**Background**

People who fly palm-sized camera quadcopters indoors want a craft that they can drive across the floor of the same rooms, with the same video goggles and spare parts. The product is a small radio-controlled FPV hovercraft with propellers, sold ready built through hobby shops.

**Goals**

- Glide over smooth indoor floors: tile, laminate and parquet.
- Send a live picture of the way ahead to 5.8 GHz goggles.
- Turn through a quarter circle from rest within 1 second.
- Run for 0.07 hours (about 4 minutes) on one 3.7 V lithium cell, at about 12 W.
- Hit a wall at 2 m/s from any side and drive on.
- Let the owner change the cell by hand, and a propeller or motor without soldering.

**Constraints**

- Size: at most 115 x 115 mm and 100 mm high, antenna included.
- Mass: at most 50 g with the cell. The only payload is the camera.
- Spares that owners already hold must fit: brushed motors of 6 mm diameter and 15 mm length with a 0.8 mm shaft and a two-pin plug of 1.25 mm pitch; four-bladed propellers of 31 mm; control boards with 26 x 26 mm fixing holes.
- Video transmitter: at most 25 mW.
- All propellers must stop when the radio signal is lost.
- Volume: 250 a year.
- Cost: at most 70 euros for parts and labour, and at most 500 euros for all tooling.
- The maker is a two-person hobby-kit workshop. It assembles by hand and has no moulding press.

The designer's answer:

## What 50 g asks of the air

I use z up from the floor, with the origin under the hull's centre and the bow toward -y.

A rim with an inside radius of 45.4 mm encloses 65 cm². At the 50 g limit the cushion needs 0.49 N / 0.00648 m² = 76 Pa. One 31 mm propeller gives about 0.09 N at 1 A. Over a 33.4 mm throat that is 103 Pa, so lifting takes about 0.74 A per motor.

A wall hit at 2 m/s, stopped within 1.2 mm, is 2² / (2 x 0.0012) = 1,670 m/s², or 170 g. This puts 3.5 N on a motor with its propeller (2.1 g), 5.5 N on the camera (3.3 g) and 12 N on the cell (7 g).

A bare hull would have no margin in that hit: an estimated 26 MPa in the belly, across layers that bear 25 to 30, and 50 MPa in the rim, along layers that bear about 50. So a foam bumper, 6 mm thick and 10 mm high, runs round the belly. Crushed to half, the foam presses back with about 130 kPa at the middle of a patch 37 mm wide, and two thirds of that on average: 87 kPa x 370 mm² = 32 N. The force grows with the crush to the power 1.5, so the foam has then taken 32 N x 3 mm / 2.5 = 38 mJ of the craft's 100 mJ. The hull's stress follows the root of what is left, 0.79, and comes to about 20 MPa in the belly and 39 MPa in the rim. The loads on motors, camera and cell are left as they are without the bumper.

## Choosing the layout

| Question | Taken | Alternative | Why it loses |
|---|---|---|---|
| Lift | two propellers, opposite turns | one | same pressure but half the flow, so about half the gap under the rim; its 0.44 mN m reaction also turns the craft |
| Steering | two thrust propellers, 46 mm apart | one, with rudder and servo | half the thrust, and a servo and linkage to buy and fit |
| Air seal | rigid rim | flexible skirt | copes with rougher floors, but is one more piece to glue on by hand |
| Hull | one filament print | injection moulding | the belly is 100 mm and the rim 93 mm across, so the core must collapse; such a tool far exceeds 500 euros |
| Hull | one filament print | thermoformed shell | struts, sleeves and posts would be glued in by hand |

The lift ducts stand side by side at x ±22.8, y -11. Their walls come within 3.2 mm of the deck's edge, which sets the 94.8 mm deck. The wall then swells to 100 mm at the belly.

## Turning on unequal thrust

One thrust propeller at 1 A gives 0.09 N x 23 mm = 2.1 mN m of yaw. Taken as a 50 g disc of 50 mm radius, the craft has 6.3 x 10⁻⁵ kg m². It accelerates at 33 rad/s² and turns a quarter circle in about 0.3 s, before drag and motor run-up.

The thrust axes are 38.4 mm up, which leaves the blade tips 2 mm above the deck. This high thrust line presses the bow down under hard throttle. At 1 A each, 0.18 N x 38.4 mm = 6.9 N mm moves the 0.49 N load up to 14 mm forward. Whether the bow then rubs has to be worked out; if it does, the firmware must limit the thrust.

## Four motors, each driving its propeller directly

All four axes share one motor type without gears. It gives 0.59 mN m per ampere, so lifting 50 g takes 0.44 mN m. The motor is rated at 0.35 mN m and peaks at 1.1 mN m. Lift therefore runs at 0.44 / 0.35 = 1.26 times the rating at this mass. That is still open: the craft needs a 6 x 15 mm motor rated for 0.44 mN m, or must come down to 40 g. Its two sintered bushes carry the shaft.

Each can, 6.0 mm across, springs open a split sleeve with a 5.8 mm bore. A lip at the propeller's end takes the pull. The sleeve gives about 7 N of grip.

Two struts, 1.5 x 2.2 mm, carry each lift motor. With 3.5 N pressing down, each sees 1.75 x 16.7 / 1.21 = 24 MPa before its edges are rounded. Thicker struts would block more of the duct. Two ties under the deck back the strut roots.

The lift blades run just above the deck, where a thumb can press them on. The price is some air spilling round their tips.

## A frame that can be sacrificed

The thrust motors sit on a separate frame, so a bad crash costs one small print. Its legs are 1.6 mm thick and 4 mm deep. A forward hit gives 3.5 x 23.4 / 4.27 = 19 MPa in a leg, against about 50 MPa along the layers. Sideways, the section modulus falls from 4.27 to 1.71 mm³; that is the weak direction. Legs of 1.2 mm would reach an estimated 56 MPa there, and could bend until a blade touched the deck. At 1.6 mm they reach 56 x (1.2 / 1.6)² = 32 MPa and bend (1.2 / 1.6)³ = 42% as far.

The foot sits 5 mm deep in a deck socket. Two screws from below hold it, and a third holds the camera cradle, whose tenon drops into the foot. A spine under the deck ties the socket to the front and rear board posts.

The lens axis is at z 31.6, 2.7 mm above the tops of the lift hubs.

## Fitting cell and board round the ducts

The cell lies forward to balance the frame, camera and board. At 14 mm it is wider than the gap between the ducts, so it lies beneath them: its top is at z 15.2 and their lower edge at z 16. A sponge pad presses it onto a snap clip.

The board is turned 45 degrees. Its edges then pass the ducts with 2 mm to spare in plan, and its front post lands at the hull's centre, where it backs the cell's stop.

## Pieces and how they are made

| Piece | Material | Process | What it asks of the shape |
|---|---|---|---|
| Hull | PETG | filament print, deck down | 0.9 mm wall of two beads, 1.35 mm belt; shoulder leaning about 44 degrees; supports only under struts and socket floor |
| Thrust frame | PETG | filament print, on its back | flat back; layers run along legs and arch |
| Camera cradle | PETG | filament print, on its front | horns bend along the layers; ledge spreads at 45 degrees |
| Cell clip | PETG | filament print, on its end | one constant section |
| Cell pad | EPDM sponge | laser cut from adhesive sheet | flat outline |
| Bumper | polyethylene foam, 45 kg/m³ | laser cut from 10 mm sheet | flat ring; bore slightly small, to grip the belly |
| Control board | FR4 | etched, placed, reflowed | sockets soldered on underneath, within reach |

PETG stands the warmth of the motors better than PLA. Printing needs no mould, which serves the tooling limit.

## Bought parts, current and leads

Motors, propellers, connectors, screws and grommets are stock items. The camera unit has a 120 degree lens, a 25 mW transmitter and its own antenna, and runs straight from the cell.

The cell holds 260 mAh and must be ordered with its protection circuit. Peak draw is 4 x 2 + 0.25 + 0.03 = 8.3 A, within the 9 A cell connector and the 10 A protection. It exceeds the cell's continuous 30 x 0.26 = 7.8 A, so full throttle on all four motors is for bursts only: after 3 s the firmware, still to come, must hold all four at 90%, which draws at most 0.9 x 8 + 0.28 = 7.5 A.

Each motor has a resettable fuse. A blocked motor draws 3.7 / 0.68 = 5.4 A, above the 4 A trip. The camera's plug has three pins, so a motor's plug finds no circuit in its socket.

The lift leads run aft through keyhole keepers. The thrust and camera leads drop through notches behind the frame's foot.

## Assembly and repair

1. Glue the bumper round the belly. Push the lift motors into the hull from below and the thrust motors into the frame from behind, backing each sleeve.
2. Snap the camera into its cradle.
3. Pass the three plugs through the empty socket, set in the frame, then the cradle, and drive three screws.
4. Screw on the soldered board and plug in the leads.
5. Press on the propellers, backing each motor.
6. Fit pad, cell and clip. Join the power connectors and press them into their fork.

A pinch frees the cell clip. A lift motor unplugs and, with its propeller off and its sleeve backed, pulls out downward. For a thrust motor the board comes off first, because it covers the frame's screws. With the frame out, the notches pass the plug.

## Check against the brief

| Target | Verdict |
|---|---|
| Smooth floors | to be tested; the gap under the rim is estimated at only 0.5 mm |
| Picture to 5.8 GHz goggles | to be tested in use |
| Quarter turn within 1 s | to be tested; 0.3 s before drag |
| 0.07 h | to be tested; 90% of 0.26 Ah at 3.3 A gives 0.071 h |
| 3.7 V, about 12 W | met: 3.3 A x 3.7 V = 12.2 W |
| Wall at 2 m/s, bow or stern first | to be tested; behind the bumper the belly is estimated at 20 MPa across layers that bear 25 to 30, the rim at 39 MPa along layers that bear about 50 |
| Wall at 2 m/s, sideways | to be tested; frame legs are estimated at 32 MPa along layers that bear about 50; the test must also show that the blades, 2 mm above the deck, stay clear of it |
| Cell by hand; propeller and motor without solder | met for the cell (clip and plug part by hand), the propellers (pressed on) and the thrust motors (plugged in); open for the lift motors, whose 7 N grip exceeds the 6 N that their struts bear |
| 115 x 115 x 100 mm | met: 112 x 112 x 86, bumper and antenna included |
| 50 g, camera the only payload | to be checked: 40 g estimated, 47.6 g if every print is solid, both without guards |
| Owners' spares | met for motors (6 x 15 mm, 0.8 mm shaft, two pins at 1.25 mm) and 31 mm propellers; a spare board fits the posts, but also needs sockets that match the plugs, and which common boards have them must be checked |
| 25 mW | met: 25 mW |
| Stop on lost signal | to be tested; pull-downs hold the switches off, but the firmware is still to come |
| 250 a year | not shown: no process needs a larger lot, but the hours of printing and assembly for five a week have to be added up |
| 70 euros | not costed; stock parts and snap fits serve it, but parts and labour must be priced before release |
| 500 euros of tooling | not costed; no piece needs a mould, but any stencil and jigs count too |

Two more weak spots are unsolved. The struts yield at an estimated 6 N, hence the backing during assembly; they must be deepened, or the sleeves' bore eased, until a motor can be changed without bending them. A sleeve can relax if its motor runs hot for long; its temperature has to be measured, and a more heat-proof filament chosen if the grip fades.

Two needs are still missed and must be cured. A winding blocked at full throttle may overheat before its fuse trips, so the board needs a faster current cut-off for each motor, timed by test. The propellers have no guards; all four need removable rings round the blade tips, like those of palm-sized quadcopters. The rings' mounting, their cost in thrust and run time and their load on the frame have to be worked out, within the 2.4 g left with solid prints. A leaflet in the box, still to be written, must warn the owner to unplug the cell before reaching in; it stays when the rings come, since a finger can still meet the blades from the hub's side.

The model that follows has neither the faster cut-off nor the rings yet, and cannot be released without them.

design.py (build123d, millimetres) builds the pieces and their assembly, and ends with product, the parts list, where each made piece names the folder of its shop programs. Its other words: bodies: what moves as one, the first standing still; joins: how the copies of a body hold; joints: a tree, each at 0 in the pose drawn; cables: drawn only; order: each copy with the way it comes from, and how far; show: about six seconds of the product at work; yearly: how many are made in a year; spec: the ratings, loads, sizes and flows of such a product; drives: what moves each axis. Part 1 of 2:

FILE: design.py
"""Round FPV hovercraft: an open-plenum hull, two lift and two thrust propellers, a camera. The bow points to -y."""
import math

from build123d import *


# Hull
DECK_Z = 21.0
DECK_T = 0.8
WALL = 0.9  # two beads
BELT_T = 1.35  # three beads round the belly, which takes the wall hits
BUMPER_T, BUMPER_H, BUMPER_GRIP = 6.0, 10.0, 0.1  # a foam ring round the belly, its bore cut a little small
DECK_R, BELLY_R, RIM_R = 47.4, 50.0, 46.5
SHOULDER_R, SHOULDER_Z, BELLY_Z = 49.5, 18.8, 13.0
LIFT_X, LIFT_Y = 22.8, -11.0
MOUTH_R, THROAT_R, DUCT_DEPTH, DUCT_BULGE = 18.0, 16.7, 5.0, 0.3
STRUT_W, STRUT_H, STRUT_ANGLE, STRUT_ROUND, STRUT_BLEND = 1.5, 2.2, 30, 0.45, 1.5
RIB_T = 1.35  # ties, keepers and stops under the deck
WELL_D, WELL_DEPTH = 5.0, 3.2  # the hollow of each board post
POST_D, POST_TAPER, PILOT_D = 4.0, 2.0, 1.2
NOTCH_X, NOTCH_W, NOTCH_L = 8.2, 3.6, 2.2  # ways for the leads behind the frame's foot; with the foot out, each passes a plug
NOTCH_AHEAD = 2.5  # each way runs on under the foot, through the socket's floor, for the camera's wider plug
SLOT_PLAY, SLOT_FLOOR, SPINE_T = 0.15, 1.0, 1.8
LEAD_IN = 0.3
# Keyhole clips for the lift motors' leads: x, y and turn. The wires pass the throat one at a time
KEEPERS = [(-19.6, 10.6, 15), (29.6, 10.6, 35)]
KEEPER_Z, KEEPER_W, KEEPER_D, KEEPER_THROAT, KEEPER_LIP = 13.4, 4.4, 1.8, 0.6, 1.8

# Motor sleeves: split collars that spring on the cans
SLEEVE_D, SLEEVE_L, SLEEVE_GAP, SLEEVE_EDGE = 8.4, 8.0, 56, 0.4
SLEEVE_BORE = 5.8  # sprung open 0.2 by the can: 7 N of grip at 10 MPa
LIP_D, LIP_T = 5.3, 0.4  # the shoulder that takes the propeller's pull

# Thrust frame
FRAME_Y, FRAME_DEPTH, BAR_T, BAR_ROUND = 19.2, 4.0, 1.6, 0.3
FRAME_BACK = FRAME_Y + FRAME_DEPTH
THRUST_X, THRUST_Z, GAP_ANGLE = 23.0, 38.4, 32
ARCH_Z, ARCH_R = 43.8, 74.4
LEG_X = 7.3
SLEEVE_BLEND, INNER_BLEND, OUTER_BLEND = 1.5, 4.0, 0.5  # where the bars meet the sleeves, and either side of a leg's root
FOOT_W, FOOT_PROUD, HEEL_H, HEEL_T = 20.4, 0.2, 0.8, 0.6
FOOT_DEPTH = 5.0  # let into the deck
FOOT_SCREW_X, FOOT_SCREW_L, FOOT_SCREW_HOLE, TIP_ROOM = 4.2, 5.0, 1.6, 0.5  # from below: one in each half of the foot, one in the cradle
FOOT_SCREWS = (-FOOT_SCREW_X, 0, FOOT_SCREW_X)
FOOT_SCREW_Z = DECK_Z - FOOT_DEPTH - SLOT_FLOOR

# Camera cradle
STALK_X, STALK_T = 1.25, 1.2
LENS_Z = 31.6
CRADLE_D, CRADLE_BORE, CRADLE_MOUTH, CRADLE_RISE, CRADLE_L, HORN_ROUND = 11.0, 7.8, 7.4, 2.6, 5.0, 0.4
NECK_SEAT_W, NECK_SEAT_L = 4.4, 2.0
LEDGE_W, LEDGE_T, GUSSET_L = 12.8, 1.35, 5.0
TENON_W, TENON_DEPTH, TENON_PLAY = 4.4, 3.8, 0.1

# Propeller, 31 mm, four blades
HUB_D, HUB_H, DOME_H = 7.0, 7.5, 3.2
HUB_WALL, BOSS_D, HUB_DRAFT = 0.9, 2.6, 1.5  # cored from below
PROP_BORE = 0.79  # as sold for the 0.8 shaft: a thumb presses it on
TIP_HOLE, PROP_WEB = 0.8, 0.8  # the shaft's end stops on a web under the hole in the tip
PROP_GAP = 0.4  # from the sleeve to the hub
BLADES = 4
BLADE_EDGE, CAMBER = 0.12, 0.05
# Stations: radius, then y and z of the leading edge, y and z of the trailing edge, and the thickness
BLADE = [(1.6, 1.6, 4.0, -1.6, 0.6, 0.55), (3.8, 3.0, 4.8, -1.7, 0.6, 0.5), (6.0, 3.8, 4.8, -1.8, 0.7, 0.45), (8.2, 3.8, 4.3, -1.8, 0.9, 0.4),
         (10.6, 3.3, 3.6, -1.8, 1.1, 0.36), (13.0, 2.6, 3.1, -1.8, 1.3, 0.33), (15.3, 1.8, 2.8, -1.8, 1.5, 0.3)]
LIFT_TURN, THRUST_TURN = (54, 19), (27, 40)

# Coreless motor 0615; its front face is z = 0
MOTOR_D, MOTOR_L, SHAFT_D, SHAFT_OUT = 6.0, 15.0, 0.8, 5.0
PROP_SEAT = SHAFT_OUT - LIP_T - PROP_GAP
CAN_T, CRIMP_W, CRIMP_L = 0.3, 1.2, 0.5
TUBE_D, TUBE_L, BUSH_D, BUSH_L, BUSH_BORE = 2.0, 10.4, 1.5, 1.4, 0.84
MAGNET_D, MAGNET_TOP, MAGNET_L = 4.2, 1.0, 9.0
COIL_D, COIL_BORE, COIL_TOP, COIL_END = 5.15, 4.45, 1.2, 11.4
DISC_T, COMMUTATOR_D, COMMUTATOR_L = 0.9, 1.4, 2.0
CAP_L, CAP_FLOOR, CAP_BORE = 3.0, 1.2, 4.4
BRUSH_T, BRUSH_W, BRUSH_L = 0.15, 0.5, 2.0

# Camera with its 5.8 GHz transmitter; the lens axis is y, the front of the rim y = 0
LENS_Y = 16.8
LENS_D, LENS_L, BEZEL_D, GLASS_D, NECK_D = 10.0, 2.4, 8.4, 4.0, 7.0
BARREL_D, BARREL_Y, HOLDER_Y = 8.0, 4.6, 7.5
CAM_W, CAM_H, CAM_T, CAM_Y, VTX_Y = 14.6, 12.0, 0.8, 9.6, 13.6
TAB_W, TAB_H = 5.9, 4.4
HEADER_X, HEADER_Z, HEADER_PITCH, HEADER_PINS = 6.3, -1.2, 1.8, 5
SWITCH_X, SWITCH_SIZE, BUTTON_SIZE = 4.1, (4.6, 1.8, 1.9), (1.8, 1.0, 1.2)
BUTTON_FLANGE, SWITCH_LID = (2.6, 1.2, 0.4), 0.3  # the button is captive under the switch's lid
ANTENNA_X, ANTENNA_Y, ANTENNA_Z = -4.6, 16.0, 8.6
COAX_D, COAX_STRAIGHT, ANTENNA_BEND, ANTENNA_LEAN = 1.13, 8.0, 40.0, 7
SHRINK_FROM, SHRINK_L, SHRINK_D, BULGE_D = 7.8, 25.4, 3.1, 4.9
BALUN_D, BALUN_T, BALUN_FROM, BALUN_TO, SHRINK_GRIP = 4.3, 0.3, 3.6, 10.2, 0.04

# Control board, whoop pattern 26 x 26, turned 45 degrees
BOARD_PITCH, BOARD_Z, BOARD_TURN = 26.0, 10.5, 45
BOARD_Y = BOARD_PITCH / math.sqrt(2)  # the front post stands at the hull's centre
BOARD_W, BOARD_T, BOARD_CORNER, BOARD_HOLE = 32.0, 1.0, 3.0, 2.4
GROMMET_D, GROMMET_LIP, GROMMET_SQUEEZE = 4.0, 0.7, 0.1  # the lips as fitted, and by how much the screw has squeezed each
SCREW_D, SCREW_L, SCREW_HEAD_D, SCREW_HEAD_H = 1.4, 6.0, 2.7, 1.16
POST_Z = BOARD_Z + BOARD_T + GROMMET_LIP
LAMP_AT = (-5.3, 0.5)  # the blue lamp that glows through the deck
# Molex PicoBlade 1.25 side-entry sockets under the board's rear edges: x, y and turn on the board, and pins. Pin 1 is plus, and lies toward a socket's -x.
# The camera's has three pins, the middle one dead, so that a motor's plug finds no circuit in it
SOCKETS = {"lift left": (-7, 12, 0, 2), "lift right": (12, -7, 270, 2), "thrust left": (6, 12, 0, 2), "thrust right": (12, 6, 270, 2), "camera": (-0.5, 12, 0, 3)}
PICO_PITCH, PICO_BACK, PICO_OUT = 1.25, 1.05, 1.2
PICO_SOCKET, PICO_PLUG = (3.0, 5.5, 3.5), (1.95, 4.0, 2.2)  # width beyond the row of pins, length and height
PLUG_GRIP = 0.04  # a plug's friction in its socket

# The cell's BT2.0 pair, 9 A, on a pigtail. It lifts out of its fork to be pulled apart in the hands
PIGTAIL_AT, PIGTAIL_PITCH = (13.2, -0.5, 270), 2.5  # its two holes in the board, plus toward their +x
POWER_AT = (30.3, 22.0, 8.0)  # the middle of the socket
BT_PITCH, BT_SOCKET, BT_PLUG, BT_OUT = 2.0, (6.0, 7.6, 4.0), (4.8, 8.8, 2.8), 4.0
FORK_W, FORK_T, FORK_PLAY, FORK_BARB, FORK_TIP, FORK_WEB, FORK_LIP = 5.0, 1.2, 0.1, 0.4, 1.6, 4.2, 0.5

# Cell 701438, 40 long with its protection; it lies a little left of the centreline, against the weight of its lead and socket on the right
CELL_W, CELL_L, CELL_T = 14.0, 40.0, 7.0
BAY_BACK, BAY_L = -3.9, 41.5  # the bay takes cells to 41 long and, under the ducts, to 7.7 thick
CELL_X, CELL_Z = -1.2, 8.2
CELL_BACK = BAY_BACK - (BAY_L - CELL_L) / 2
CELL_FRONT = CELL_BACK - CELL_L
TAPE_L, TAPE_T = 7.0, 0.1
SADDLE_L, SADDLE_T, SADDLE_Z, SADDLE_PLAY, STOP_W, STOP_Z, NOSE_L = 21.0, 1.7, 11.0, 0.3, 5.0, 12.8, 4.0
SADDLE_HALF = CELL_W / 2 + SADDLE_PLAY + SADDLE_T
GUIDE_T, GUIDE_PROUD, GUIDE_FLARE, GUIDE_L = 0.9, 1.6, 2.2, 5.0  # ribs that steer the clip into its windows
# Soft EPDM sponge, ASTM D1056 2A1, 35 kPa at 25% at the most: it presses the cell on the clip with about 4 N
PAD_W, PAD_L, PAD_CORNER, PAD_T = 12.0, 10.0, 1.0, 6.35
CLIP_Y, CLIP_W, CLIP_T, CLIP_PLAY = -32.0, 8.0, 1.4, 0.2
CATCH_Z, BARB, BARB_H, PINCH_L = 17.2, 0.8, 2.4, 5.0

SIDES = (-1, 1)
UP = (Align.CENTER, Align.CENTER, Align.MIN)
DOWN = (Align.CENTER, Align.CENTER, Align.MAX)
BEFORE = (Align.CENTER, Align.MAX, Align.CENTER)
PICO_END = Pos(0, PICO_SOCKET[1] - PICO_BACK + PICO_OUT, -PICO_SOCKET[2] / 2)
BOARD_PLACE = Pos(0, BOARD_Y, BOARD_Z) * Rot(0, 0, BOARD_TURN)
BOARD_HOLES = [(i * BOARD_PITCH / 2, j * BOARD_PITCH / 2) for i in SIDES for j in SIDES]
POWER_PLACE = Pos(POWER_AT) * Rot(0, 0, 90)
POSTS = [tuple((BOARD_PLACE * Pos(x, y)).position)[:2] for x, y in BOARD_HOLES]


def polar(radius, angle):
    return radius * math.cos(math.radians(angle)), radius * math.sin(math.radians(angle))


def turned(points):
    """A solid of revolution about z through (radius, z) corners."""
    with BuildPart() as part:
        with BuildSketch(Plane.XZ):
            Polygon(*points, align=None)
        revolve(axis=Axis.Z)
    return part.part


def sleeve():
    """A split sleeve from its lip at z = 0 down; the split looks along +x."""
    bore, outer = SLEEVE_BORE / 2, SLEEVE_D / 2
    with BuildPart() as part:
        with BuildSketch(Plane.XZ.rotated((0, 0, SLEEVE_GAP / 2))):
            Polygon((LIP_D / 2, 0), (LIP_D / 2, -LIP_T), (bore, -LIP_T), (bore, LEAD_IN - SLEEVE_L), (bore + LEAD_IN, -SLEEVE_L),
                    (outer, -SLEEVE_L), (outer, -SLEEVE_EDGE), (outer - SLEEVE_EDGE, 0), align=None)
        revolve(axis=Axis.Z, revolution_arc=360 - SLEEVE_GAP)
    return part.part


def strut():
    """A rounded bar along +x with its underside at z = 0, blended up into the sleeve and into the duct's wall."""
    inner, outer, high = SLEEVE_D / 2 - 0.1, THROAT_R + WALL / 2, STRUT_H + STRUT_BLEND + 0.5
    with BuildPart() as bar:
        with BuildSketch(Plane.XZ) as side:
            Polygon((0, 0), (MOUTH_R + 2, 0), (MOUTH_R + 2, high), (MOUTH_R, high), (outer, STRUT_H), (inner, STRUT_H), (inner, high), (0, high), align=None)
            fillet(side.vertices().group_by(Axis.Y)[1], STRUT_BLEND)
        extrude(amount=STRUT_W / 2, both=True)
        flanks = bar.faces().filter_by(Plane.XZ)
        fillet([e for face in flanks for e in face.edges() if 0 < e.center().X < MOUTH_R + 2 and e.center().Z < high - 0.1], STRUT_ROUND)
        root = (SLEEVE_D + SLEEVE_BORE) / 4
        add(turned([(root, 0), (outer, 0), (MOUTH_R, high), (root, high)]), mode=Mode.INTERSECT)
    return bar.part


def lead_keeper():
    """A tab that hangs from the deck; the lead runs along y through its keyhole at z = 0"""
    with BuildPart() as keeper:
        with BuildSketch(Plane.XZ):
            with Locations((0, -KEEPER_LIP)):
                Rectangle(KEEPER_W, DECK_Z - DECK_T - KEEPER_Z + KEEPER_LIP, align=(Align.CENTER, Align.MIN))
                Rectangle(KEEPER_THROAT, KEEPER_LIP, align=(Align.CENTER, Align.MIN), mode=Mode.SUBTRACT)
                RegularPolygon(KEEPER_THROAT / 2 + LEAD_IN, 4, mode=Mode.SUBTRACT)
            Circle(KEEPER_D / 2, mode=Mode.SUBTRACT)
        extrude(amount=RIB_T / 2, both=True)
    return keeper.part


def power_fork():
    """Two barbed arms that hold the cell's socket up against a blade, whose lips keep it endwise; about the socket's middle"""
    wide, long, high = (size / 2 for size in BT_SOCKET)
    top, inner, tip = DECK_Z - DECK_T - POWER_AT[2], wide + FORK_PLAY, -high - FORK_TIP
    half = [(inner, top - FORK_WEB), (inner, FORK_PLAY - high), (wide - FORK_BARB, -high - FORK_BARB), (inner + LEAD_IN, tip), (inner + FORK_T, tip), (inner + FORK_T, top), (inner, top)]
    with BuildPart() as fork:
        with BuildSketch(Plane.XZ):
            Polygon(*half, align=None)
            mirror(about=Plane.YZ)
        extrude(amount=FORK_W / 2, both=True)
        with Locations((0, 0, top)):
            Box(2 * inner, RIB_T, FORK_WEB, align=DOWN)
            Box(WALL, 2 * (long + FORK_PLAY + WALL), top - high + FORK_LIP, align=DOWN)
        Box(WALL, 2 * (long + FORK_PLAY), 2 * high, mode=Mode.SUBTRACT)
    return fork.part


def saddle():
    """The cell's bay: a front stop and two cheeks, each with a window for the clip between flared guide ribs"""
    under, collar_z = DECK_Z - DECK_T, DECK_Z - DUCT_DEPTH
    front, inner, window = BAY_BACK - BAY_L, SADDLE_HALF - SADDLE_T, CLIP_W / 2 + CLIP_PLAY
    forward = (Align.CENTER, Align.MIN, Align.MIN)
    rib = [(window, under), (window, SADDLE_Z + GUIDE_L), (window + GUIDE_FLARE, SADDLE_Z), (window + GUIDE_FLARE + GUIDE_T, SADDLE_Z),
           (window + GUIDE_T, SADDLE_Z + GUIDE_L), (window + GUIDE_T, under)]
    with BuildPart() as bay:
        with Locations((0, front - RIB_T, SADDLE_Z)):
            Box(2 * SADDLE_HALF, SADDLE_L + RIB_T, under - SADDLE_Z, align=forward)
        with BuildSketch(Plane.YZ):
            for side in SIDES:
                Polygon(*[(CLIP_Y + side * y, z) for y, z in rib[::side]], align=None)
        extrude(amount=SADDLE_HALF + GUIDE_PROUD, both=True)
        # The room for the cell, with a lead-in
        room = [(inner, under), (inner, SADDLE_Z + LEAD_IN), (inner + LEAD_IN, SADDLE_Z)]
        with BuildSketch(Plane.XZ.offset(-front)):
            Polygon(*room, *[(-x, z) for x, z in reversed(room)], align=None)
        extrude(amount=-BAY_L, mode=Mode.SUBTRACT)
        with Locations((0, CLIP_Y, CATCH_Z)):
            Box(2 * SADDLE_HALF, 2 * window, under - CATCH_Z, align=UP, mode=Mode.SUBTRACT)
        # A rib over the cell's nose keeps its tail from dropping
        with Locations((0, front, collar_z)):
            Box(SPINE_T, NOSE_L, under - collar_z, align=forward)
    return bay.part


def make_hull():
    under, collar_z = DECK_Z - DECK_T, DECK_Z - DUCT_DEPTH
    with BuildPart() as hull:
        # Deck and barrel wall, with a belt inside the belly
        for top, inset, rim, mode in (((DECK_R, DECK_Z), 0, RIM_R, Mode.ADD), ((DECK_R - WALL / 2, under), WALL, RIM_R - 1.2 * WALL, Mode.SUBTRACT)):
            belly, shoulder_z = (BELLY_R - inset, BELLY_Z), SHOULDER_Z - inset / 3
            with BuildSketch(Plane.XZ.rotated((0, 0, 45))):
                with BuildLine():
                    Polyline(top, (0, top[1]), (0, 0), (rim, 0))
                    Bezier(top, (SHOULDER_R - inset, shoulder_z), (belly[0], shoulder_z), belly)
                    TangentArc(belly, (rim, 0), tangent=(0, -1))
                make_face()
                if inset:
                    Rectangle(2 * (BELLY_R - BELT_T), 2 * DECK_Z, mode=Mode.INTERSECT)
            revolve(axis=Axis.Z, mode=mode)
        with Locations((CELL_X, 0)):
            add(saddle())
        # The cell's back stop, a buttress of the front post
        post_y = min(y for x, y in POSTS)
        with Locations((0, BAY_BACK, STOP_Z)):
            Box(STOP_W, post_y - BAY_BACK, under - STOP_Z, align=(Align.CENTER, Align.MIN, Align.MIN))
        # Socket for the frame's foot, with three screw holes in its floor; a spine as deep as the socket ties that floor to the front and rear posts
        slot_w, slot_l, slot_y = FOOT_W + 2 * SLOT_PLAY, FRAME_DEPTH + 2 * SLOT_PLAY, FRAME_Y + FRAME_DEPTH / 2
        with Locations((0, BOARD_Y, under)):
            Box(SPINE_T, 2 * (BOARD_Y - post_y), under - FOOT_SCREW_Z, align=DOWN)
        with Locations((0, slot_y, under)):
            Box(slot_w + 2 * WALL, slot_l + 2 * WALL, under - FOOT_SCREW_Z, align=DOWN)
        with Locations((0, slot_y, DECK_Z)):
            Box(slot_w, slot_l, FOOT_DEPTH, align=DOWN, mode=Mode.SUBTRACT)
        with Locations(*[(x, slot_y, FOOT_SCREW_Z) for x in FOOT_SCREWS]):
            Cylinder(FOOT_SCREW_HOLE / 2, SLOT_FLOOR, align=UP, mode=Mode.SUBTRACT)
        with Locations(*[(side * NOTCH_X, slot_y + slot_l / 2 - NOTCH_AHEAD, DECK_Z) for side in SIDES]):
            Box(NOTCH_W, NOTCH_AHEAD + NOTCH_L, DECK_Z - FOOT_SCREW_Z, align=(Align.CENTER, Align.MIN, Align.MAX), mode=Mode.SUBTRACT)
        # Two ties between the ducts back the struts' roots
        reach, spread = polar(THROAT_R + WALL / 2, STRUT_ANGLE)
        with Locations(*[(0, LIFT_Y + side * spread, collar_z) for side in SIDES]):
            Box(2 * (LIFT_X - reach + RIB_T), RIB_T, under - collar_z, align=UP)
        # Two bell-mouthed ducts, each with a motor sleeve on a V of struts
        for side in SIDES:
            centre = Vector(side * LIFT_X, LIFT_Y, 0)
            outward = 90 - side * 90
            waist = ((MOUTH_R + THROAT_R) / 2 - DUCT_BULGE, DECK_Z - DUCT_DEPTH / 2)
            for wall, mode in ((WALL, Mode.ADD), (0, Mode.SUBTRACT)):
                with BuildSketch(Plane(centre, x_dir=(side, 0, 0), z_dir=(0, -side, 0))):
                    with BuildLine():
                        Polyline((MOUTH_R + wall, DECK_Z), (0, DECK_Z), (0, collar_z), (THROAT_R + wall, collar_z))
                        ThreePointArc((MOUTH_R + wall, DECK_Z), (waist[0] + wall, waist[1]), (THROAT_R + wall, collar_z))
                    make_face()
                revolve(axis=Axis(centre, (0, 0, 1)), mode=mode)
            with Locations(centre + (0, 0, collar_z)):
                with PolarLocations(0, 2, outward + 180 - STRUT_ANGLE, 4 * STRUT_ANGLE):
                    add(strut())
            with Locations(Pos(centre + (0, 0, DECK_Z)) * Rot(0, 0, outward)):
                add(sleeve())
        # Four hollow board posts, open to the deck
        well_z, well_r = DECK_Z - WELL_DEPTH, WELL_D / 2
        with Locations(*POSTS):
            add(turned([(0, under), (0, POST_Z), (POST_D / 2, POST_Z), (POST_D / 2, well_z - POST_TAPER), (well_r + WALL, well_z - WALL / 2),
                        (well_r + WALL, under)]))
            add(turned([(0, DECK_Z), (0, POST_Z), (PILOT_D / 2 + LEAD_IN, POST_Z), (PILOT_D / 2, POST_Z + LEAD_IN), (PILOT_D / 2, well_z - POST_TAPER),
                        (well_r, well_z), (well_r, DECK_Z - LEAD_IN / 2), (well_r + LEAD_IN / 2, DECK_Z)]), mode=Mode.SUBTRACT)
        # Holders for the lift leads and the cell's connector
        with Locations(*[Pos(x, y, KEEPER_Z) * Rot(0, 0, turn) for x, y, turn in KEEPERS]):
            add(lead_keeper())
        with Locations(POWER_PLACE):
            add(power_fork())
    return hull.part


def foot_pilot(depth):
    """The blind hole for a foot screw, in a face that lies so far below the deck."""
    end, r = FOOT_SCREW_Z + FOOT_SCREW_L + TIP_ROOM - DECK_Z, PILOT_D / 2
    return turned([(0, -depth), (r + LEAD_IN, -depth), (r, LEAD_IN - depth), (r, end), (0, end)])


def make_thrust_frame():
    """Drawn upright about the middle of its back face at deck level."""
    back = Plane.XZ
    motor_z, arch_z = THRUST_Z - DECK_Z, ARCH_Z - DECK_Z
    leg_angle = math.degrees(math.atan2(motor_z, THRUST_X - LEG_X))
    motors = [(side * THRUST_X, motor_z) for side in SIDES]
    eye = (SLEEVE_D + SLEEVE_BORE) / 4
    with BuildPart() as frame:
        with BuildSketch(back) as outline:
            # Arch
            with Locations((0, arch_z - ARCH_R)):
                Circle(ARCH_R)
                Circle(ARCH_R - BAR_T, mode=Mode.SUBTRACT)
            Rectangle(2 * THRUST_X, 2 * arch_z, align=(Align.CENTER, Align.MIN), mode=Mode.INTERSECT)
            # Legs, foot and the sleeves' seats
            for side in SIDES:
                with Locations(Pos(side * LEG_X, 0) * Rot(0, 0, 90 + side * (leg_angle - 90))):
                    Rectangle(math.hypot(motor_z, THRUST_X - LEG_X) + BAR_T, BAR_T, align=(Align.MIN, Align.CENTER))
                    Rectangle(BAR_T, BAR_T)
            with Locations((0, FOOT_PROUD)):
                Rectangle(FOOT_W, FOOT_DEPTH + FOOT_PROUD, align=(Align.CENTER, Align.MAX))
            with Locations(*motors):
                Circle(SLEEVE_D / 2 - 0.05)
            # Blends at both ends of each bar
            fillet([v for v in outline.vertices() if v.Y > motor_z / 2 and LEG_X < abs(v.X) < THRUST_X], SLEEVE_BLEND)
            fillet([v for v in outline.vertices() if abs(v.Y - FOOT_PROUD) < 0.01 and LEG_X < abs(v.X) < FOOT_W / 2 - 0.1], OUTER_BLEND)
            fillet([v for v in outline.vertices() if abs(v.Y - FOOT_PROUD) < 0.01 and abs(v.X) < LEG_X], INNER_BLEND)
        extrude(amount=FRAME_DEPTH)
        # Rounded front edges, and a lead-in on the foot
        fillet(frame.faces().sort_by(Axis.Y)[0].edges(), BAR_ROUND)
        with BuildSketch(Plane.YZ):
            with Locations((0, -FOOT_DEPTH)):
                RegularPolygon(LEAD_IN, 4)
        extrude(amount=FOOT_W, both=True, mode=Mode.SUBTRACT)
        # Heel along the back of the foot
        with BuildSketch(back):
            Rectangle(2 * LEG_X, HEEL_H, align=(Align.CENTER, Align.MIN))
        extrude(amount=HEEL_T)
        # Notch for the cradle's tenon, and the holes for the three screws
        with Locations((0, 0, -TENON_DEPTH)):
            Box(TENON_W + 2 * TENON_PLAY, 2 * FRAME_DEPTH, TENON_DEPTH + HEEL_H, align=UP, mode=Mode.SUBTRACT)
        with Locations((0, -FRAME_DEPTH / 2, 0)):
            Cylinder(FOOT_SCREW_HOLE / 2, FOOT_DEPTH, align=DOWN, mode=Mode.SUBTRACT)
        with Locations(*[(side * FOOT_SCREW_X, -FRAME_DEPTH / 2) for side in SIDES]):
            add(foot_pilot(FOOT_DEPTH), mode=Mode.SUBTRACT)
        # Motor sleeves, split upward and outward
        for side in SIDES:
            with Locations(Pos(side * THRUST_X, -SLEEVE_L, motor_z) * Rot(90, 0, 0) * Rot(0, 0, 90 + side * (GAP_ANGLE - 90))):
                Cylinder(eye, SLEEVE_L, align=DOWN, mode=Mode.SUBTRACT)
                Box(SLEEVE_D, SLEEVE_D, SLEEVE_L, align=(Align.MIN, Align.CENTER, Align.MAX), mode=Mode.SUBTRACT)
                add(sleeve())
    return frame.part


def make_camera_cradle():
    """Drawn upright about the middle of its front face at deck level. Its horns spring over the lens holder and fill the length between the lens rim
    and the holder's block; the ledge under both boards sets the horizon and takes the push on the buttons."""
    front = Plane.XZ
    lens_z = LENS_Z - DECK_Z
    stalk, ledge_z = STALK_X + STALK_T / 2, lens_z - CAM_H / 2
    first, last = (LENS_Y + y - FRAME_Y for y in (CAM_Y, VTX_Y + CAM_T))
    sunk = (BARREL_D - CRADLE_BORE) / 2  # the barrel lies on the bore's floor and spreads the horns
    catch_z = math.sqrt(CRADLE_BORE**2 - CRADLE_MOUTH**2) / 2 - sunk
    horn_x = CRADLE_MOUTH / 2 + (CRADLE_RISE - catch_z) * math.tan(math.radians(20))
    mouth = [(CRADLE_MOUTH / 2, 0), (CRADLE_MOUTH / 2, catch_z), (horn_x, CRADLE_RISE), (CRADLE_D / 2, CRADLE_RISE), (CRADLE_D / 2, CRADLE_D / 2 + 1)]
    with BuildPart() as cradle:
        # Tenon
        with Locations((0, 0, FOOT_PROUD)):
            Box(TENON_W, FRAME_DEPTH, TENON_DEPTH + FOOT_PROUD, align=(Align.CENTER, Align.MIN, Align.MAX))
        chamfer(cradle.edges().group_by(Axis.Z)[0], LEAD_IN)
        with Locations((0, FRAME_DEPTH / 2)):
            add(foot_pilot(TENON_DEPTH), mode=Mode.SUBTRACT)
        # Two stalks, which run back under the ledge as gussets
        with BuildSketch(Plane.YZ.offset(STALK_X)):
            Polygon((0, 0), (FRAME_DEPTH, 0), (FRAME_DEPTH, FOOT_PROUD), (FRAME_DEPTH + GUSSET_L, ledge_z - LEDGE_T), (CRADLE_L, ledge_z),
                    (CRADLE_L, lens_z - BARREL_D / 2), (0, lens_z - BARREL_D / 2), align=None)
        mirror(extrude(amount=STALK_T / 2, both=True), Plane.YZ)
        # Horns
        with BuildSketch(front) as horns:
            with Locations((0, lens_z)):
                Circle(CRADLE_D / 2)
                Polygon(*mouth, *[(-x, z) for x, z in reversed(mouth)], align=None, mode=Mode.SUBTRACT)
            with Locations((0, lens_z - sunk)):
                Circle(CRADLE_BORE / 2, mode=Mode.SUBTRACT)
            fillet(horns.vertices().group_by(Axis.Y)[-1], HORN_ROUND)
        extrude(amount=-CRADLE_L)
        # Seat under the lens's neck
        with BuildSketch(front):
            with Locations((0, lens_z)):
                Circle((CRADLE_D + CRADLE_BORE) / 4)
                Circle(NECK_D / 2, mode=Mode.SUBTRACT)
                Rectangle(NECK_SEAT_W, CRADLE_D, align=(Align.CENTER, Align.MAX), mode=Mode.INTERSECT)
        extrude(amount=-NECK_SEAT_L)
        # Ledge, spreading from the stalks at 45 degrees
        half = [(stalk, first - LEDGE_W / 2 + stalk), (LEDGE_W / 2, first), (LEDGE_W / 2, last + LEAD_IN)]
        with BuildSketch(Plane.XY.offset(ledge_z)):
            Polygon(*half, *[(-x, y) for x, y in reversed(half)], align=None)
        extrude(amount=-LEDGE_T)
    return cradle.part


def make_cell_clip():
    """An H under the cell, whose underside is z = 0. Its barbs snap into the saddle's windows; a pinch of about 10 N on the two tails lets them go"""
    inner, catch = SADDLE_HALF + CLIP_PLAY, CATCH_Z - CELL_Z
    outer, tip = inner + CLIP_T, SADDLE_HALF - BARB
    top, tail = catch + BARB_H, -CLIP_T - PINCH_L
    half = [(inner, -CLIP_T), (inner, tail), (outer, tail), (outer, top), (inner + CLIP_T / 2, top), (tip, catch + LEAD_IN), (tip, catch), (inner, catch), (inner, 0)]
    with BuildPart() as clip:
        with BuildSketch(Plane.XZ) as section:
            Polygon(*half, *[(-x, z) for x, z in reversed(half)], align=None)
            fillet([v for level in section.vertices().group_by(Axis.Y)[:3] for v in level], 0.4 * CLIP_T)
        extrude(amount=CLIP_W / 2, both=True)
    return clip.part


def make_cell_pad():
    with BuildPart() as pad:
        with BuildSketch():
            RectangleRounded(PAD_W, PAD_L, PAD_CORNER)
        extrude(amount=PAD_T)
    return pad.part


def make_bumper():
    with BuildPart() as bumper:
        with BuildSketch():
            Circle(BELLY_R + BUMPER_T)
            Circle(BELLY_R - BUMPER_GRIP, mode=Mode.SUBTRACT)
        extrude(amount=BUMPER_H)
    return bumper.part


def make_control_board():
    with BuildPart() as board:
        with BuildSketch():
            RectangleRounded(BOARD_W, BOARD_W, BOARD_CORNER)
            with Locations(*BOARD_HOLES):
                Circle(BOARD_HOLE / 2, mode=Mode.SUBTRACT)
        extrude(amount=BOARD_T)
    return board.part


# Bought: the propellers


def blade_section(x, lead_y, lead_z, trail_y, trail_z, thick):
    """A thin cambered section with fine edges, for a blade that turns anticlockwise."""
    lead, trail = Vector(x, lead_y, lead_z), Vector(x, trail_y, trail_z)
    chord = lead - trail
    up = Vector(0, -chord.Z, chord.Y).normalized()
    crown = (lead + trail) / 2 + up * CAMBER * chord.length
    upper, lower = ([p + up * way * t / 2 for p, t in ((lead, BLADE_EDGE), (crown, thick), (trail, BLADE_EDGE))] for way in (1, -1))
    with BuildLine() as outline:
        ThreePointArc(*upper)
        Line(upper[2], lower[2])
        ThreePointArc(*reversed(lower))
        Line(lower[0], upper[0])
    return Face(outline.wire())


def hub_hollow():
    """The ring that is cored out of the hub, round the shaft's boss."""
    top, mid = HUB_H - DOME_H, HUB_H - HUB_WALL - 0.4
    lean = math.tan(math.radians(HUB_DRAFT))
    outer, inner = HUB_D / 2 - HUB_WALL, BOSS_D / 2
    with BuildPart() as hollow:
        with BuildSketch(Plane.XZ):
            with BuildLine():
                Polyline((inner + lean * mid, mid), (inner, 0), (outer, 0), (outer - lean * top, top))
                TangentArc((outer - lean * top, top), (inner + lean * mid, mid), tangent=(-lean, 1))
            make_face()
        revolve(axis=Axis.Z)
    return hollow.part


def make_propeller_ccw():
    with BuildPart() as blade:
        loft([blade_section(*station) for station in BLADE])
    with BuildPart() as propeller:
        with BuildSketch(Plane.XZ):
            with Locations((0, HUB_H - DOME_H)):
                Ellipse(HUB_D / 2, DOME_H)
            Rectangle(HUB_D, HUB_H - DOME_H, align=(Align.CENTER, Align.MIN))
            split(bisect_by=Plane.YZ)
        revolve(axis=Axis.Z)
        with PolarLocations(0, BLADES):
            add(blade.part)
        add(hub_hollow(), mode=Mode.SUBTRACT)
        # Blind bore with its lead-in, and the hole in the tip
        Cylinder(PROP_BORE / 2, PROP_SEAT, align=UP, mode=Mode.SUBTRACT)
        Cone(SHAFT_D / 2 + LEAD_IN, 0, SHAFT_D / 2 + LEAD_IN, align=UP, mode=Mode.SUBTRACT)
        with Locations((0, 0, PROP_SEAT + PROP_WEB)):
            Cylinder(TIP_HOLE / 2, HUB_H, align=UP, mode=Mode.SUBTRACT)
    return propeller.part


def make_propeller_cw():
    with BuildPart() as propeller:
        add(mirror(make_propeller_ccw(), Plane.XZ, mode=Mode.PRIVATE))
    return propeller.part


# Bought: the motor's parts


def ring(outer, bore, top, length):
    with BuildPart() as part:
        with BuildSketch(Plane.XY.offset(top)):
            Circle(outer / 2)
            Circle(bore / 2, mode=Mode.SUBTRACT)
        extrude(amount=-length)
    return part.part


def make_motor_can():
    with BuildPart() as can:
        Cylinder(MOTOR_D / 2, MOTOR_L, align=DOWN)
        fillet(can.edges().sort_by(Axis.Z)[-1], 0.1)
        with Locations((0, 0, -CAN_T)):
            Cylinder(MOTOR_D / 2 - CAN_T, MOTOR_L, align=DOWN, mode=Mode.SUBTRACT)
        Cylinder(TUBE_D / 2, CAN_T, align=DOWN, mode=Mode.SUBTRACT)
        # Notches where the rim is crimped on the end cap
        with Locations((0, 0, -MOTOR_L)):
            with PolarLocations(MOTOR_D / 2, 3, 50):
                Box(4 * CAN_T, CRIMP_W, CRIMP_L, align=UP, mode=Mode.SUBTRACT)
    return can.part


def make_motor_tube():
    return ring(TUBE_D, BUSH_D, 0, TUBE_L)


def make_motor_bush():
    return ring(BUSH_D, BUSH_BORE, 0, BUSH_L)


def make_motor_magnet():
    return ring(MAGNET_D, TUBE_D, -MAGNET_TOP, MAGNET_L)


def make_motor_winding():
    return ring(COIL_D, COIL_BORE, -COIL_TOP, COIL_END - COIL_TOP)


def make_motor_commutator():
    top, end = DISC_T - COIL_END, -COIL_END - COMMUTATOR_L
    return turned([(SHAFT_D / 2, top), (SHAFT_D / 2, end), (COMMUTATOR_D / 2, end), (COMMUTATOR_D / 2, -COIL_END), (COIL_BORE / 2, -COIL_END), (COIL_BORE / 2, top)])


def make_motor_shaft():
    with BuildPart() as shaft:
        with Locations((0, 0, SHAFT_OUT)):
            Cylinder(SHAFT_D / 2, SHAFT_OUT + MOTOR_L - CAP_FLOOR, align=DOWN)
        chamfer(shaft.edges().filter_by(GeomType.CIRCLE), 0.15)
    return shaft.part


def make_motor_cap():
    with BuildPart() as cap:
        with Locations((0, 0, -MOTOR_L)):
            Cylinder(MOTOR_D / 2 - CAN_T, CAP_L, align=UP)
        with Locations((0, 0, CAP_FLOOR - MOTOR_L)):
            Cylinder(CAP_BORE / 2, CAP_L, align=UP, mode=Mode.SUBTRACT)
    return cap.part


def make_motor_brush():
    """An L of spring wires that stands on the cap's floor and lies against the commutator."""
    floor, reach = CAP_FLOOR - MOTOR_L, COMMUTATOR_D / 2
    with BuildPart() as brush:
        with Locations((reach, BRUSH_L - BRUSH_W / 2, floor)):
            Box(BRUSH_T, BRUSH_W, 3 * BRUSH_W, align=(Align.MIN, Align.MAX, Align.MIN))
        with Locations((reach, BRUSH_L - BRUSH_W / 2, floor + 2 * BRUSH_W)):
            Box(BRUSH_T, BRUSH_L, BRUSH_W, align=(Align.MIN, Align.MAX, Align.MIN))
    return brush.part


# Bought: the camera's parts


def along_y(points):
    """A solid of revolution about y through (radius, y) corners."""
    with BuildPart() as part:
        with BuildSketch():
            Polygon(*points, align=None)
        revolve(axis=Axis.Y)
    return part.part


def make_camera_lens():
    rim = LENS_D / 2
    return along_y([(0, 1.4), (GLASS_D / 2, 1.4), (GLASS_D / 2, 0.8), (2.7, 0.8), (2.7, 0.65), (3.5, 0.55), (3.5, 0.4), (BEZEL_D / 2, 0.3), (BEZEL_D / 2, 0),
                    (rim - 0.2, 0), (rim, 0.2), (rim, LENS_L), (NECK_D / 2, LENS_L), (NECK_D / 2, HOLDER_Y), (0, HOLDER_Y)])


def make_camera_glass():
    with BuildPart() as glass:
        with BuildSketch():
            with BuildLine():
                Polyline((0, 0.2), (0, 1.4), (GLASS_D / 2, 1.4), (GLASS_D / 2, 0.8))
                TangentArc((0, 0.2), (GLASS_D / 2, 0.8), tangent=(1, 0))
            make_face()
        revolve(axis=Axis.Y)
    return glass.part


def make_camera_holder():
    with BuildPart() as holder:
        add(along_y([(NECK_D / 2, BARREL_Y), (BARREL_D / 2, BARREL_Y), (BARREL_D / 2, HOLDER_Y), (NECK_D / 2, HOLDER_Y)]))
        with BuildSketch(Plane.XZ.offset(-HOLDER_Y)):
            RectangleRounded(BARREL_D + 0.2, BARREL_D + 0.2, 0.4)
        extrude(amount=HOLDER_Y - CAM_Y)
    return holder.part


def chips(face_y, rows):
    """Small parts on a board's front face: x, z, width, height and thickness of each."""
    with BuildPart() as parts:
        for x, z, w, h, t in rows:
            with Locations((x, face_y, z)):
                Box(w, t, h, align=(Align.CENTER, Align.MAX, Align.CENTER))
    return parts.part


def make_camera_board():
    with BuildPart() as board:
        with BuildSketch(Plane.XZ.offset(-CAM_Y)):
            RectangleRounded(CAM_W, CAM_H, 0.3)
        extrude(amount=-CAM_T)
        # Regulator, coil and chip parts beside the lens holder
        add(chips(CAM_Y, [(-5.7, 4.4, 2.6, 1.6, 1.0), (-5.7, 0.6, 2.6, 1.6, 1.1), (-5.7, -3.2, 2.2, 2.4, 1.0), (0.2, 5.1, 1.6, 0.8, 0.7), (2.6, 5.1, 1.0, 0.5, 0.5)]))
        # The regulator's legs, and the row of small parts along the top
        add(chips(CAM_Y, [(x, 3.1, 0.4, 1.0, 0.4) for x in (-6.65, -5.7, -4.75)] + [(x, 5.0, 0.5, 1.0, 0.5) for x in (-3.4, -2.5, -1.6, 4.8, 5.7, 6.6)]))
    return board.part


def make_camera_header():
    """Five pins in a plastic strip join the two boards, and are soldered in front."""
    with BuildPart() as header:
        with BuildSketch(Plane.XZ.offset(-VTX_Y)):
            with Locations((HEADER_X, HEADER_Z)):
                Rectangle(1.4, HEADER_PINS * HEADER_PITCH)
        extrude(amount=1.0)
        with BuildSketch(Plane.XZ.offset(-VTX_Y)):
            with Locations((HEADER_X, HEADER_Z)), GridLocations(0, HEADER_PITCH, 1, HEADER_PINS):
                Rectangle(0.5, 0.5)
        extrude(amount=VTX_Y - CAM_Y - CAM_T)
    return header.part


def make_camera_pad():
    with BuildPart() as pad:
        Sphere(0.6)
        split(bisect_by=Plane.XZ)
    return pad.part


def make_transmitter_board():
    with BuildPart() as board:
        with BuildSketch(Plane.XZ.offset(-VTX_Y)):
            Rectangle(CAM_W, CAM_H)
            with Locations((-CAM_W / 2 - 0.4, CAM_H / 2 + TAB_H)):
                Rectangle(TAB_W, CAM_H + TAB_H, align=(Align.MIN, Align.MAX))
        extrude(amount=-CAM_T)
        add(chips(VTX_Y, [(-1.5, -0.5, 6.0, 6.0, 0.9), (-3.0, 6.6, 0.8, 1.6, 0.7)]))
    return board.part


def make_transmitter_shield():
    with BuildPart() as shield:
        with BuildSketch(Plane.XZ.offset(-VTX_Y - CAM_T)):
            with Locations((1, -1.2)):
                RectangleRounded(10.5, 8.5, 0.5)
        extrude(amount=-1.4)
    return shield.part


def make_camera_switch():
    with BuildPart() as switch:
        Box(*SWITCH_SIZE, align=(Align.CENTER, Align.MIN, Align.MAX))
        fillet(switch.edges().filter_by(Axis.Y).group_by(Axis.Z)[-1], 0.4)
        # The cover's two crimped ears, either side of the button
        with Locations(*[(side * (SWITCH_SIZE[0] - 1.2) / 2, SWITCH_SIZE[1] / 2, 0) for side in SIDES]):
            Sphere(0.55)
        add(make_camera_button(), mode=Mode.SUBTRACT)
    return switch.part


def make_camera_button():
    with BuildPart() as button:
        with Locations((0, SWITCH_SIZE[1] / 2, 0)):
            Box(*BUTTON_SIZE, align=UP)
            Box(*BUTTON_SIZE[:2], SWITCH_LID, align=DOWN)
        with Locations((0, SWITCH_SIZE[1] / 2, -SWITCH_LID)):
            Box(*BUTTON_FLANGE, align=DOWN)
    return button.part


def make_antenna_plug():
    """U.FL socket and plug on the back of the tab; z = 0 is their axis, the cable leaves upward."""
    seat = VTX_Y + CAM_T - ANTENNA_Y
    with BuildPart() as plug:
        with Locations((0, seat, 0)):
            Box(3.0, 0.5, 3.0, align=(Align.CENTER, Align.MIN, Align.CENTER))
        add(along_y([(0, seat), (1.4, seat), (1.4, 0.5), (1.1, 0.8), (0, 0.8)]))
        # The crimp, with a collar at each end
        add(turned([(0, 0), (0.7, 0), (0.7, 1.7), (0.9, 1.7), (0.9, 2.1), (0.7, 2.1), (0.7, 2.7), (0.85, 2.7), (0.85, 3.2), (0, 3.2)]))
    return plug.part


ANTENNA_KNEE = Pos(0, -ANTENNA_BEND, COAX_STRAIGHT) * Rot(ANTENNA_LEAN, 0, 0) * Pos(0, ANTENNA_BEND, 0)


def make_antenna_coax():
    knee = ANTENNA_KNEE.position
    top = (ANTENNA_KNEE * Pos(0, 0, SHRINK_FROM + SHRINK_L - 2)).position
    with BuildPart() as coax:
        with BuildLine() as way:
            Line((0, 0, 3.2), (0, 0, COAX_STRAIGHT))
            TangentArc((0, 0, COAX_STRAIGHT), knee, tangent=(0, 0, 1))
            Line(knee, top)
        with BuildSketch(Plane.XY.offset(3.2)):
            Circle(COAX_D / 2)
        sweep(path=way.wire())
    return coax.part


def make_antenna_balun():
    """The brass sleeve that is the dipole's lower half"""
    outer, inner, roof = BALUN_D / 2, BALUN_D / 2 - BALUN_T, BALUN_TO - BALUN_T
    return turned([(inner, BALUN_FROM), (outer, BALUN_FROM), (outer, BALUN_TO), (COAX_D / 2, BALUN_TO), (COAX_D / 2, roof), (inner, roof)])


def make_antenna_sleeve():
    thin, fat, grip = SHRINK_D / 2, BULGE_D / 2, (BALUN_D - SHRINK_GRIP) / 2
    with BuildPart() as shrink:
        with BuildSketch(Plane.XZ) as section:
            Polygon((COAX_D / 2, 0), (thin - 0.1, 0), (thin - 0.1, 2.6), (fat, 3.2), (fat, 10.6), (thin - 0.05, 12.6), (thin, SHRINK_L), (thin - 0.55, SHRINK_L),
                    (thin - 0.55, 12.2), (grip, BALUN_TO), (grip, BALUN_FROM), (COAX_D / 2, 2.8), align=None)
            fillet([v for v in section.vertices() if v.X > thin - 0.2 and 10.4 < v.Y < 13], 2)
            fillet([v for v in section.vertices() if v.X > fat - 0.1 and v.Y < 3.4], 0.6)
        revolve(axis=Axis.Z)
    return shrink.part


# Bought: cell, connectors and fixings


def make_cell():
    with BuildPart() as cell:
        with BuildSketch(Plane.XZ):
            with Locations((0, CELL_T / 2)):
                RectangleRounded(CELL_W, CELL_T, 1.2)
        extrude(amount=TAPE_L - CELL_L)
    return cell.part


def make_cell_head():
    """The taped end with the tabs and the protection circuit."""
    with BuildPart() as head:
        with BuildSketch(Plane.XZ.offset(TAPE_L - CELL_L)):
            with Locations((0, CELL_T / 2)):
                RectangleRounded(CELL_W + 2 * TAPE_T, CELL_T, 0.8)
        extrude(amount=-TAPE_L)
    return head.part


def pico_socket(pins):
    """A side-entry PicoBlade header, hanging from z = 0 about its row of pins; its mouth looks along +y, with the slot that keys its plug."""
    row, depth = (pins - 1) * PICO_PITCH, PICO_PLUG[1] - PICO_OUT
    with BuildPart() as socket:
        with Locations((0, PICO_SOCKET[1] - PICO_BACK, -PICO_SOCKET[2] / 2)):
            Box(row + PICO_SOCKET[0], *PICO_SOCKET[1:], align=BEFORE)
            Box(row + PICO_PLUG[0] - PLUG_GRIP, depth, PICO_PLUG[2], align=BEFORE, mode=Mode.SUBTRACT)
            Box(row, depth, PICO_SOCKET[2] / 2, align=(Align.CENTER, Align.MAX, Align.MAX), mode=Mode.SUBTRACT)
    return socket.part


def pico_plug(pins):
    row = (pins - 1) * PICO_PITCH
    with BuildPart() as plug:
        with Locations(PICO_END):
            Box(row + PICO_PLUG[0], *PICO_PLUG[1:], align=BEFORE)
            Box(row - 0.1, PICO_PLUG[1], PICO_SOCKET[2] / 2 - 0.1, align=(Align.CENTER, Align.MAX, Align.MAX))
            Box(row + PICO_SOCKET[0], PICO_OUT / 2, PICO_PLUG[2], align=BEFORE)
    return plug.part


def make_socket():
    return pico_socket(2)


def make_plug():
    return pico_plug(2)


def make_camera_socket():
    return pico_socket(3)


def make_camera_plug():
    return pico_plug(3)


def make_power_socket():
    """BT2.0 cable socket, about its middle; its mouth looks along +y."""
    depth = BT_PLUG[1] - BT_OUT
    with BuildPart() as socket:
        Box(*BT_SOCKET)
        with Locations((0, BT_SOCKET[1] / 2, 0)):
            Box(BT_PLUG[0] - PLUG_GRIP, depth, BT_PLUG[2], align=BEFORE, mode=Mode.SUBTRACT)
            Box(BT_PITCH / 2, depth, BT_SOCKET[2] / 2, align=(Align.CENTER, Align.MAX, Align.MAX), mode=Mode.SUBTRACT)
    return socket.part


def make_power_plug():
    with BuildPart() as plug:
        with Locations((0, BT_SOCKET[1] / 2 + BT_OUT, 0)):
            Box(*BT_PLUG, align=BEFORE)
            Box(BT_PITCH / 2 - 0.1, BT_PLUG[1], BT_SOCKET[2] / 2, align=(Align.CENTER, Align.MAX, Align.MAX))
        # Ribs for the fingers
        with Locations(*[(0, BT_SOCKET[1] / 2 + BT_OUT * k / 3, 0) for k in (1, 2, 3)]):
            Box(BT_SOCKET[0], BT_OUT / 5, BT_PLUG[2], align=BEFORE)
    return plug.part

def make_grommet():
    bore, neck, lip, high = SCREW_D / 2 + 0.05, BOARD_HOLE / 2, GROMMET_D / 2, GROMMET_LIP + GROMMET_SQUEEZE
    return turned([(bore, -high), (lip, -high), (lip, 0), (neck, 0), (neck, BOARD_T), (lip, BOARD_T), (lip, BOARD_T + high), (bore, BOARD_T + high)])


def tapping_screw(length):
    head = SCREW_HEAD_D / 2
    with BuildPart() as screw:
        add(turned([(0, -length), (0.15, -length), (SCREW_D / 2, 0.8 * SCREW_D - length), (SCREW_D / 2, 0), (head, 0), (head, 0.67), (0.95, SCREW_HEAD_H), (0, SCREW_HEAD_H)]))
        with Locations((0, 0, SCREW_HEAD_H)):
            with PolarLocations(0, 2, angular_range=180):
                Box(1.5, 0.35, 0.6, align=DOWN, mode=Mode.SUBTRACT)
    return screw.part


def make_board_screw():
    return tapping_screw(SCREW_L)


def make_frame_screw():
    return tapping_screw(FOOT_SCREW_L)


# Places
MOTOR_NAMES = ["lift left", "lift right", "thrust left", "thrust right"]
MOTORS = [Pos(side * LIFT_X, LIFT_Y, DECK_Z - LIP_T) for side in SIDES] + [Pos(side * THRUST_X, FRAME_BACK - SLEEVE_L + LIP_T, THRUST_Z) * Rot(90, 0, 0) for side in SIDES]
PROPELLERS = [motor * Pos(0, 0, LIP_T + PROP_GAP) * Rot(0, 0, turn) for motor, turn in zip(MOTORS, LIFT_TURN + THRUST_TURN)]
CAMERA = Pos(0, LENS_Y, LENS_Z)
SWITCHES = [CAMERA * Pos(SWITCH_X, y + CAM_T, CAM_H / 2 + 0.7) for y in (CAM_Y, VTX_Y)]
ANTENNA = CAMERA * Pos(ANTENNA_X, ANTENNA_Y, ANTENNA_Z)
DIPOLE = ANTENNA * ANTENNA_KNEE * Pos(0, 0, SHRINK_FROM)
SOCKET_PLACES = {name: BOARD_PLACE * Pos(x, y) * Rot(0, 0, turn) for name, (x, y, turn, pins) in SOCKETS.items()}
CELL = Pos(CELL_X, CELL_FRONT, CELL_Z)

if __name__ == "__main__":
    cw, ccw = make_propeller_cw(), make_propeller_ccw()
    can, tube, bush, magnet, cap, brush = make_motor_can(), make_motor_tube(), make_motor_bush(), make_motor_magnet(), make_motor_cap(), make_motor_brush()
    shaft, winding, commutator = make_motor_shaft(), make_motor_winding(), make_motor_commutator()
    switch, button, pad = make_camera_switch(), make_camera_button(), make_camera_pad()
    socket, plug, grommet, screw, frame_screw = make_socket(), make_plug(), make_grommet(), make_board_screw(), make_frame_screw()
    assembly = Compound(children=[
        Pos(0, 0, 0) * make_hull(),  # Hull-1
        Pos(0, FRAME_BACK, DECK_Z) * make_thrust_frame(),  # Thrust frame-1
        Pos(0, FRAME_Y, DECK_Z) * make_camera_cradle(),  # Camera cradle-1
        *[Pos(x, FRAME_Y + FRAME_DEPTH / 2, FOOT_SCREW_Z) * Rot(180, 0, 0) * frame_screw for x in FOOT_SCREWS],  # Frame screw
        PROPELLERS[0] * cw,  # Propeller CW-1
        PROPELLERS[1] * ccw,  # Propeller CCW-1
        PROPELLERS[2] * ccw,  # Propeller CCW-2
        PROPELLERS[3] * cw,  # Propeller CW-2
        *[motor * can for motor in MOTORS],  # Motor can
        *[motor * tube for motor in MOTORS],  # Motor bearing tube
        *[motor * Pos(0, 0, z) * bush for motor in MOTORS for z in (0, BUSH_L - TUBE_L)],  # Motor bush
        *[motor * magnet for motor in MOTORS],  # Motor magnet
        *[motor * cap for motor in MOTORS],  # Motor end cap
        *[motor * Rot(0, 0, turn) * brush for motor in MOTORS for turn in (0, 180)],  # Motor brush
        *[motor * shaft for motor in MOTORS],  # Motor shaft
        *[motor * winding for motor in MOTORS],  # Motor winding
        *[motor * commutator for motor in MOTORS],  # Motor commutator
        CAMERA * make_camera_lens(),  # Camera lens-1
        CAMERA * make_camera_glass(),  # Camera glass-1
        CAMERA * make_camera_holder(),  # Camera lens holder-1
        CAMERA * make_camera_board(),  # Camera board-1
        CAMERA * make_camera_header(),  # Camera header-1
        *[CAMERA * Pos(HEADER_X, CAM_Y, HEADER_Z + HEADER_PITCH * ((HEADER_PINS - 1) / 2 - k)) * pad for k in range(HEADER_PINS)],  # Camera solder joint
        CAMERA * make_transmitter_board(),  # Transmitter board-1
        CAMERA * make_transmitter_shield(),  # Transmitter shield-1
        *[place * switch for place in SWITCHES],  # Camera switch
        *[place * button for place in SWITCHES],  # Camera button
        ANTENNA * make_antenna_plug(),  # Antenna plug-1
        ANTENNA * make_antenna_coax(),  # Antenna coax-1
        DIPOLE * make_antenna_balun(),  # Antenna balun-1
        DIPOLE * make_antenna_sleeve(),  # Antenna sleeve-1
        BOARD_PLACE * make_control_board(),  # Control board-1
        *[SOCKET_PLACES[name] * socket for name in MOTOR_NAMES],  # Socket
        *[SOCKET_PLACES[name] * plug for name in MOTOR_NAMES],  # Plug
        SOCKET_PLACES["camera"] * make_camera_socket(),  # Camera socket-1
        SOCKET_PLACES["camera"] * make_camera_plug(),  # Camera plug-1
        POWER_PLACE * make_power_socket(),  # Power socket-1
        POWER_PLACE * make_power_plug(),  # Power plug-1
        *[Pos(x, y, BOARD_Z) * grommet for x, y in POSTS],  # Grommet
        *[Pos(x, y, BOARD_Z - GROMMET_LIP) * Rot(180, 0, 0) * screw for x, y in POSTS],  # Board screw
        CELL * make_cell(),  # Cell-1
        CELL * make_cell_head(),  # Cell head-1
        Pos(CELL_X, CLIP_Y, DECK_Z - DECK_T - PAD_T) * make_cell_pad(),  # Cell pad-1
        Pos(CELL_X, CLIP_Y, CELL_Z) * make_cell_clip(),  # Cell clip-1
        Pos(0, 0, BELLY_Z - BUMPER_H / 2) * make_bumper(),  # Bumper-1
    ])


def lead_pair(start, way, end, d, finishes, lay=0):
    """Two wires side by side through the points of way, twisted with that lay. Start and end: a place whose z points out of the terminal, and the wires' pitch along its x.
    The first wire is the plus, and lies toward +x at both ends."""
    (a, a_pitch), (b, b_pitch) = ((Plane(place), pitch) for place, pitch in (start, end))
    line = Edge.make_spline([a.origin, *map(Vector, way), b.origin], tangents=[a.z_dir, -b.z_dir], scale=False)
    count = round(line.length / 2)
    spots, across = [], a.x_dir
    for k in range(count + 1):
        ahead = line % (k / count)
        across = (across - ahead * across.dot(ahead)).normalized()
        spots.append((line @ (k / count), across, ahead.cross(across)))
    twist = math.atan2(b.x_dir.dot(spots[-1][2]), b.x_dir.dot(spots[-1][1])) + (2 * math.pi * round(line.length / lay - 1) if lay else 0)
    wires = []
    for side, finish in zip((1, -1), finishes):
        points = []
        for k, (centre, u, v) in enumerate(spots):
            angle = twist * min(max((k - 2) / (count - 4), 0), 1)
            pitch = d + (a_pitch - d) * max(1 - k / 3, 0) + (b_pitch - d) * max(1 - (count - k) / 3, 0)
            points.append(centre + (u * math.cos(angle) + v * math.sin(angle)) * side * pitch / 2)
        ways = [a.z_dir, *((q - p).normalized() for p, q in zip(points, points[2:])), -b.z_dir]
        wires.append({"d": d, "finish": finish, "through": [["hull", [round(c, 2) for c in p], [round(c, 3) for c in w]] for p, w in zip(points, ways)]})
    return wires


# Leads: where they leave the end caps and plugs, and the ways between
MOTOR_WIRE, CAMERA_WIRE, CELL_WIRE, LAY, TERMINAL_PITCH = 0.7, 0.9, 1.6, 12, 1.6
RED_BLUE, WHITE_BLACK, RED_BLACK = ("#a01c28 rubber", "#1d3557 rubber"), ("#e8e4dc rubber", "black rubber"), ("#c8321e rubber", "black rubber")
MOTOR_ENDS = [(motor * Pos(0, 0, -MOTOR_L) * Rot(180, 0, 0), TERMINAL_PITCH) for motor in MOTORS]
PLUG_ENDS = {name: (place * PICO_END * Rot(-90, 0, 180), (SOCKETS[name][3] - 1) * PICO_PITCH) for name, place in SOCKET_PLACES.items()}
POWER_END = (POWER_PLACE * Pos(0, BT_SOCKET[1] / 2 + BT_OUT, 0) * Rot(-90, 0, 180), BT_PITCH)
SOCKET_END = (POWER_PLACE * Pos(0, -BT_SOCKET[1] / 2, 0) * Rot(90, 0, 180), BT_PITCH)
PIGTAIL_END = (BOARD_PLACE * Pos(*PIGTAIL_AT[:2], BOARD_T) * Rot(0, 0, PIGTAIL_AT[2]), PIGTAIL_PITCH)
CELL_END = (Pos(CELL_X + CELL_W / 2 - 2.2, CELL_BACK, CELL_Z + 0.8) * Rot(-90, 0, 0), TERMINAL_PITCH)
CAMERA_END = (CAMERA * Pos(0.7 - CAM_W / 2, VTX_Y, 2.6 - CAM_H / 2) * Rot(110, -35, 270), PICO_PITCH)
